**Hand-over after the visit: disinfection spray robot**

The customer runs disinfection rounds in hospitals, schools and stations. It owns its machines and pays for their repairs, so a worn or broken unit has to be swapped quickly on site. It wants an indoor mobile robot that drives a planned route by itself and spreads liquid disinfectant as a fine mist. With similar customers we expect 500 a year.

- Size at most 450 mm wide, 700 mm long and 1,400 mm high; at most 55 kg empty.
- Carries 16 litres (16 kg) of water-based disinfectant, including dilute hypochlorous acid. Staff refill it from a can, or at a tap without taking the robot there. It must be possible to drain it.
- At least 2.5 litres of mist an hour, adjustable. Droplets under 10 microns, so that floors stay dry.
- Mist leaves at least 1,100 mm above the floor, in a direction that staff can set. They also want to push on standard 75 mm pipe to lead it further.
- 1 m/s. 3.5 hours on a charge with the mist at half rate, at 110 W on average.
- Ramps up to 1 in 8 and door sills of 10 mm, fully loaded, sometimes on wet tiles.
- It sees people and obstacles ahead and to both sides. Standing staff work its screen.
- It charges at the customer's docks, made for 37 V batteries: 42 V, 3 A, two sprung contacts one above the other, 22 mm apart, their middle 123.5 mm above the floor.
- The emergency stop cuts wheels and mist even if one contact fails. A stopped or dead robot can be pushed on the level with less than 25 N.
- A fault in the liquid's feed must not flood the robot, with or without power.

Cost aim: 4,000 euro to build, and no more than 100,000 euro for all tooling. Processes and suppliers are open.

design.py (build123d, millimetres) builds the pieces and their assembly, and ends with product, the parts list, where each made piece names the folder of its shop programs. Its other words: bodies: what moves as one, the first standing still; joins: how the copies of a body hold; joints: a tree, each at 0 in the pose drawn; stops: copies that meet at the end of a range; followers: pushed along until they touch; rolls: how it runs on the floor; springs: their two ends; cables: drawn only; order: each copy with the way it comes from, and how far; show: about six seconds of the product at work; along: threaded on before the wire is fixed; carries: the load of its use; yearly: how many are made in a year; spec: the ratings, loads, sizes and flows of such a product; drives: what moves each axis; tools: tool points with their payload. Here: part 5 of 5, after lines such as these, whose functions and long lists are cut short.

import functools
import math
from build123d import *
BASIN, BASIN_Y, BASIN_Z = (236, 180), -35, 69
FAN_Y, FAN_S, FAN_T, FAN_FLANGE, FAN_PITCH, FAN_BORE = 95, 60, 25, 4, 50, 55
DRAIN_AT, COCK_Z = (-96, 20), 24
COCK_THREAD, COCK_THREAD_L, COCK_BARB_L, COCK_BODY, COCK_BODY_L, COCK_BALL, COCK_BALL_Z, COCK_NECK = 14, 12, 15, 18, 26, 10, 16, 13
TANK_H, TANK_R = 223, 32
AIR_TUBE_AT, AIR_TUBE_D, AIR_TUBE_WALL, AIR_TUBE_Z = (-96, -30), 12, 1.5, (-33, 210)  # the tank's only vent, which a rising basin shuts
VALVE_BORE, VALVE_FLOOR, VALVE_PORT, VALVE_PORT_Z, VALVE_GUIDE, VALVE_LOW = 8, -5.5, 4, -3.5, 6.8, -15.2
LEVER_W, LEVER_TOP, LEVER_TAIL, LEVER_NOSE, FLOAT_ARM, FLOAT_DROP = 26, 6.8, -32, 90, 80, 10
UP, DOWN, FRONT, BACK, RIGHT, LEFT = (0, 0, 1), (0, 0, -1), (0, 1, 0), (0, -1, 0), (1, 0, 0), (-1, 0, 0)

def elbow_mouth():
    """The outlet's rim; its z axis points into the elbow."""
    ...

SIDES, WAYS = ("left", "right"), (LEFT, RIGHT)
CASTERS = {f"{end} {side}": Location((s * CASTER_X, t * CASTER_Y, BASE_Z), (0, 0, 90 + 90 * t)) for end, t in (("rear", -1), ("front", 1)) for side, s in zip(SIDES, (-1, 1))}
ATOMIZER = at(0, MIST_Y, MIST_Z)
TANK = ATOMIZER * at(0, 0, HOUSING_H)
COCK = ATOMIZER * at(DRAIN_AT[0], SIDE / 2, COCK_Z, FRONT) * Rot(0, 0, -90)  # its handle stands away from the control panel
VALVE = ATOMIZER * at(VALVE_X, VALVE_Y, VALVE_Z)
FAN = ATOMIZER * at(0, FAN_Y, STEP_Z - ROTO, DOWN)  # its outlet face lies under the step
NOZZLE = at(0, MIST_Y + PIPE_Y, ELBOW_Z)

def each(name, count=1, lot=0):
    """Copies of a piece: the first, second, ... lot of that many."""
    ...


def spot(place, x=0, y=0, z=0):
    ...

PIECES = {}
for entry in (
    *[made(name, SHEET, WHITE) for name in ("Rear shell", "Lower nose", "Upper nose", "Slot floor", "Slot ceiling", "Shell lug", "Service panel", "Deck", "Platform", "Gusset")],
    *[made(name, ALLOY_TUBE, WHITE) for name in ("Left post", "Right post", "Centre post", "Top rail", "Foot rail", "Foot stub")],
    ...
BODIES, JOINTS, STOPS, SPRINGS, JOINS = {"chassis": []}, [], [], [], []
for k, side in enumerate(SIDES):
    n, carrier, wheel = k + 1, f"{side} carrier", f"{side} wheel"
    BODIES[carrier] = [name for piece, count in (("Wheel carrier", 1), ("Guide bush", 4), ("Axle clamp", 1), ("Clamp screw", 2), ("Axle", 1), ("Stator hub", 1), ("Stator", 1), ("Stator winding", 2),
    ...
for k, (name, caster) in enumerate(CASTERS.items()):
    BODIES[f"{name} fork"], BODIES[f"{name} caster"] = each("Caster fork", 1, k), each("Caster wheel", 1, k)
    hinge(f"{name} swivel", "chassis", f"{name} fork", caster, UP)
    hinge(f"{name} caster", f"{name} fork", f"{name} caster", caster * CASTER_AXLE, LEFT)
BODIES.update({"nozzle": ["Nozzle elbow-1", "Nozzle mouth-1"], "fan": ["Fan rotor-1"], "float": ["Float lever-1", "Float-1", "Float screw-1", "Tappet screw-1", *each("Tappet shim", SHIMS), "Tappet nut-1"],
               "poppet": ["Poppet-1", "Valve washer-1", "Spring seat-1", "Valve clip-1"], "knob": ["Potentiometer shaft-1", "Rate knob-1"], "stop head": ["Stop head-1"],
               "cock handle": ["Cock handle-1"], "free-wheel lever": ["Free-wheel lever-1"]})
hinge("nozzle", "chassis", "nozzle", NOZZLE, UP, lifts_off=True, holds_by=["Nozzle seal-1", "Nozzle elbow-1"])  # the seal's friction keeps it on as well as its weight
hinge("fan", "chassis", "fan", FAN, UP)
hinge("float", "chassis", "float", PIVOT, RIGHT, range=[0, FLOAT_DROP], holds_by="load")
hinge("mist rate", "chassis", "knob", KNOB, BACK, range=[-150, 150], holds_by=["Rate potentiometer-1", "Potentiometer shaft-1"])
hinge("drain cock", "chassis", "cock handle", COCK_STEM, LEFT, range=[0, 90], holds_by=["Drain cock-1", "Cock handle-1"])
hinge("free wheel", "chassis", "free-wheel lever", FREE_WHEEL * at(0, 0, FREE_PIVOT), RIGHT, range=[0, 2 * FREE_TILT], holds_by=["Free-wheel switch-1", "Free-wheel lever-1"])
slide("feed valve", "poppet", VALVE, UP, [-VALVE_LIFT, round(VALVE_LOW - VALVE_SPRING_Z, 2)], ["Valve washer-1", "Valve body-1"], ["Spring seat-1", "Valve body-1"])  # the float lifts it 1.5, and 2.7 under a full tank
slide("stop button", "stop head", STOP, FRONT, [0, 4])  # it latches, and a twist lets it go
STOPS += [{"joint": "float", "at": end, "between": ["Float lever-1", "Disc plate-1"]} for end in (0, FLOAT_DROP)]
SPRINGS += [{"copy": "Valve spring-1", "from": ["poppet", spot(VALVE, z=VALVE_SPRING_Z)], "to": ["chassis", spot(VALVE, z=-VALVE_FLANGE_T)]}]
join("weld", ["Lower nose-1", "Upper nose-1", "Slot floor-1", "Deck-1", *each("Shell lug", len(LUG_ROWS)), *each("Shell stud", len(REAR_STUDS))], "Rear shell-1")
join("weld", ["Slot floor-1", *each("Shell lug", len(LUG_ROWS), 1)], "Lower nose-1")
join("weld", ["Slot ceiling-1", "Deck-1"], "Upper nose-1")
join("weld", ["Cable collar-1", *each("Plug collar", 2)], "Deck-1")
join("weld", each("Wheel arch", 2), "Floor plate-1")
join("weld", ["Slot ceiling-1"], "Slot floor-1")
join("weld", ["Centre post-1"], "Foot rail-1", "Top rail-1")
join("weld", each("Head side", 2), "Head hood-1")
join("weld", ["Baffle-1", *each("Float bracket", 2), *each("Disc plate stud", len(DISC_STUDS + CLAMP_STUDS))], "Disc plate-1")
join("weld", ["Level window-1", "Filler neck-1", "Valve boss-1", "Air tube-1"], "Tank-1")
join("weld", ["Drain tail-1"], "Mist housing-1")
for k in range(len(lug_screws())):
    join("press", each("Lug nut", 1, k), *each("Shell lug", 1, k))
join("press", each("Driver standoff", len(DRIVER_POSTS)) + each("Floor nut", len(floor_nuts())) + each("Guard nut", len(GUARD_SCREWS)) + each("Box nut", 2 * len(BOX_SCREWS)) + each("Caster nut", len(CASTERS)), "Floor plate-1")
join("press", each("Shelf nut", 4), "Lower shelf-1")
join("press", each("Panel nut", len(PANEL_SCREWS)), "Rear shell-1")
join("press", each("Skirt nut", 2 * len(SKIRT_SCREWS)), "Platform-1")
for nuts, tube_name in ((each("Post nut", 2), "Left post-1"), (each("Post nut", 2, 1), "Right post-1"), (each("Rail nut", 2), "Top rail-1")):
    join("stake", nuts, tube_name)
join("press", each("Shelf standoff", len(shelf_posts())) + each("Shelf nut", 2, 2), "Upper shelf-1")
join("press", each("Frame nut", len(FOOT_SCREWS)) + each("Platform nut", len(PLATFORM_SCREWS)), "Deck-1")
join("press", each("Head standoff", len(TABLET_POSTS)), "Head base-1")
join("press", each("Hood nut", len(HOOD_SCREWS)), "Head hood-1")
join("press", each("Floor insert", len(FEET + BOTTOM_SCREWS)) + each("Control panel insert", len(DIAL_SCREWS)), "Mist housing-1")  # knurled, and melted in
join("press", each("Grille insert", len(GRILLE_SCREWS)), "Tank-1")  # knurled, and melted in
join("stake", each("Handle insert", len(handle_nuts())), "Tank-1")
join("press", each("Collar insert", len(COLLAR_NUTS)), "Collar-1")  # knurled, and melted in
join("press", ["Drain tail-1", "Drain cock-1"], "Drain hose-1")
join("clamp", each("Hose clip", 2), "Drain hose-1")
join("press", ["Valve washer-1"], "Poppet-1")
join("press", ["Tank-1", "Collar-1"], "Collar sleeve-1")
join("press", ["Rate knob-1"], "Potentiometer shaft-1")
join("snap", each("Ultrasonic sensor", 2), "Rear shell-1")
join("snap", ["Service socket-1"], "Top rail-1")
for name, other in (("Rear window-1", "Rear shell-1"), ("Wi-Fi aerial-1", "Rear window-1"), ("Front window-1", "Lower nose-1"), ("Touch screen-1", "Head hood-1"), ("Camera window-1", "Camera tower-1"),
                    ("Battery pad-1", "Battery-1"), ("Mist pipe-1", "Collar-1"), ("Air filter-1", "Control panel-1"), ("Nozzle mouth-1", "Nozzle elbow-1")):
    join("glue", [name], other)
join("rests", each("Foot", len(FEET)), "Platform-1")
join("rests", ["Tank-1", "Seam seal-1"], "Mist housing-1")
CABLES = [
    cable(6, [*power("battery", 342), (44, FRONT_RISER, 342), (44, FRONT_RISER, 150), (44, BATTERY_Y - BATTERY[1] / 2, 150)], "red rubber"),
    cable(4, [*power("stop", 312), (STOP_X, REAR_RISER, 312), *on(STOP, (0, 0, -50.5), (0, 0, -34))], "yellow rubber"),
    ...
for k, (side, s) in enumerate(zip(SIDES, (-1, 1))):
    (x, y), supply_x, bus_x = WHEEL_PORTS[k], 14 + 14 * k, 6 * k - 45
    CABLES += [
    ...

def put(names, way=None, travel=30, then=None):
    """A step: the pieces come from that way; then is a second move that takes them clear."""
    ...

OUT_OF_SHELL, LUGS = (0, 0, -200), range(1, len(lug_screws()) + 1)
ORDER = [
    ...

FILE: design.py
    # The shell goes on last of the base, and all its leads are plugged through the hatch; for service it lifts off with the frame after eight screws.
    put("@shell", UP, 310), put(each("Shell screw", len(LUGS)), DOWN, 120), put("@frame", UP), put(each("Frame screw", 4), UP, 60, (0, -80, 0)), put("@platform", UP, 40, (0, 500, 0)),
    put(each("Platform screw", 2), UP, 60, (0, 120, 0)), put("Gusset-1", LEFT), put("Gusset-2", RIGHT), *[put(each("Gusset screw", 2, k) + each("Post screw", 2, k), way) for k, way in enumerate(WAYS)],
    put("@head base", UP), put(each("Head screw", 2), UP, 40), put("Head grommet-1", UP, 40), put("@head hood", UP, 40),
    put(each("Hood screw", 4)[0::2], DOWN, 30, (0, -40, 0)), put(each("Hood screw", 4)[1::2], DOWN, 30, (0, 500, 0)),
    put("@mist housing", UP, 50, (0, 500, 0)), put("@tank", UP, 80, (0, 500, 0)), put("@nozzle", UP, 50), put("Service panel-1", BACK), put(each("Panel screw", 4), BACK),
]

product = {
    "name": "Disinfection spray mobile robot",
    "yearly": 500,
    "pieces": PIECES,
    "bodies": BODIES,
    "joins": JOINS,
    "joints": JOINTS,
    "stops": STOPS,
    "springs": SPRINGS,
    "followers": [{"joint": "feed valve", "between": ["Poppet-1", "Tappet screw-1"], "toward": -1}],
    "rolls": {"along": list(FRONT), "wheels": [[f"{side} wheel", f"Tyre-{k + 1}"] for k, side in enumerate(SIDES)] + [[f"{name} caster", f"Caster wheel-{k + 1}"] for k, name in enumerate(CASTERS)]},
    "drives": [*[{"joint": f"{side} wheel", "by": [f"Stator-{k + 1}", f"Magnet rotor-{k + 1}"], "rated": 5, "peak": 12, "speed": 695, "brake": False} for k, side in enumerate(SIDES)],
               {"joint": "fan", "by": ["Fan frame-1", "Fan rotor-1"], "rated": 0.004, "peak": 0.008, "speed": 40800, "brake": False}],
    "tools": [{"on": "Tank-1", "at": spot(TANK, z=TANK_H / 2), "payload_kg": 16}],
    "carries": [{"on": ["Tank-1"], "newtons": 160}],
    # Rails
    #   37 V (30 to 42), from the battery through the power board's 20 A fuse: 3 A mean with the mist at half rate, 20 A peak.
    #     It is charged with 42 V, 3 A from the strips or the socket, each through its diode and a 5 A fuse; the controller reads the voltage on both.
    #   37 V switched, behind two 20 A DC relays in series and a precharge resistor; the controller reads it, and so finds a welded contact.
    #     Two wheel drivers (3.3 A rated, 8 A peak, a 10 A fuse each) and the mist board (4 A, 5 A fuse); all three fuses are on the power board.
    #   12 V, 3 A converter, started by the power button: navigation computer with lidar, screen computer, relay coils.
    #   12 V release, behind the stop button, through the controller and the CAN cables: the drivers' gate supply and brake relays, 0.15 A.
    #   5 V, 0.5 A converter: motion controller, range sensors, docking receiver.
    # Loads and inputs
    #   Hub motors: a wheel driver each; three orange phase cores of 0.75 mm2 and a grey Hall and encoder cable through the hollow axle.
    #     They are potted in the axle's bush; the compound is no piece. One plug under the floor takes them all.
    #     Each driver's brake relay shorts the windings by its closed contacts whenever the stop is pressed or the power is off.
    #     That brakes the robot, but it still creeps on a ramp; the holding brakes that it needs aren't in the model yet.
    #     The free-wheel switch behind the tab opens two cores of each motor: no current flows, and a stopped or dead robot is pushed with 17 N.
    #   Stop button: each of its two closed contacts feeds one relay's coil by the yellow cable, and the second the release rail too, so either one stops the wheels.
    #   Motion controller: CAN to both drivers, USB to the computer, a cable to each range sensor, the docking receiver and the mist board.
    #   Navigation computer: lidar, depth camera, aerial, loudspeaker, and the blue network cable up the centre post.
    #   Screen computer: touch screen, ceiling camera, start button, service socket.
    #   Mist board: eight piezo discs, each limited to 0.45 A, fan (12 V from its own converter), rate knob; supply and signal come by the two round plugs.
    #     Its controller stops the discs on the thermistor or the lower float, and reports a basin that rises to the upper one.
    "cables": CABLES,
    "order": ORDER,
    "show": [
        {"move": {"roll": 450, "fan": 1440, "float": FLOAT_DROP}, "seconds": 2},
        {"move": {"nozzle": 90, "fan": 2160, "left suspension": 6, "right suspension": 6}, "seconds": 1},
        {"move": {"roll": 700, "nozzle": 0, "fan": 2880, "float": 0, "left suspension": 0, "right suspension": 0}, "seconds": 1.2},
        {"move": {f"{name} swivel": 180 for name in CASTERS}, "seconds": 0.6},
        {"move": {"roll": 0, "fan": 4320}, "seconds": 2},
    ],
    "spec": {"size": [None, None, 1255], "grams": 46500, "volts": 37, "watts": 110, "run_hours": 3.5,
             "flows": [{"of": "water", "bar": 0.02, "in": spot(VALVE, z=25), "out": spot(VALVE, x=-22, z=VALVE_PORT_Z), "open": {"float": 0}, "shut": {"float": FLOAT_DROP}, "bore": 2},
                       {"of": "water", "bar": 0.01, "in": spot(ATOMIZER, *DRAIN_AT, BASIN_Z - 2), "out": spot(COCK, z=COCK_BODY_L + COCK_BARB_L - 2), "open": {"drain cock": 90}, "shut": {"drain cock": 0}, "bore": 5},
                       {"of": "air", "bar": 0.02, "in": spot(TANK, *AIR_TUBE_AT, AIR_TUBE_Z[0] + 2), "out": spot(TANK, *AIR_TUBE_AT, AIR_TUBE_Z[1] - 2), "bore": 8},
                       {"of": "air", "bar": 0.0005, "in": spot(FAN, z=FAN_T + 10), "out": spot(NOZZLE * Location(elbow_mouth()), z=5), "bore": 15}]},
}
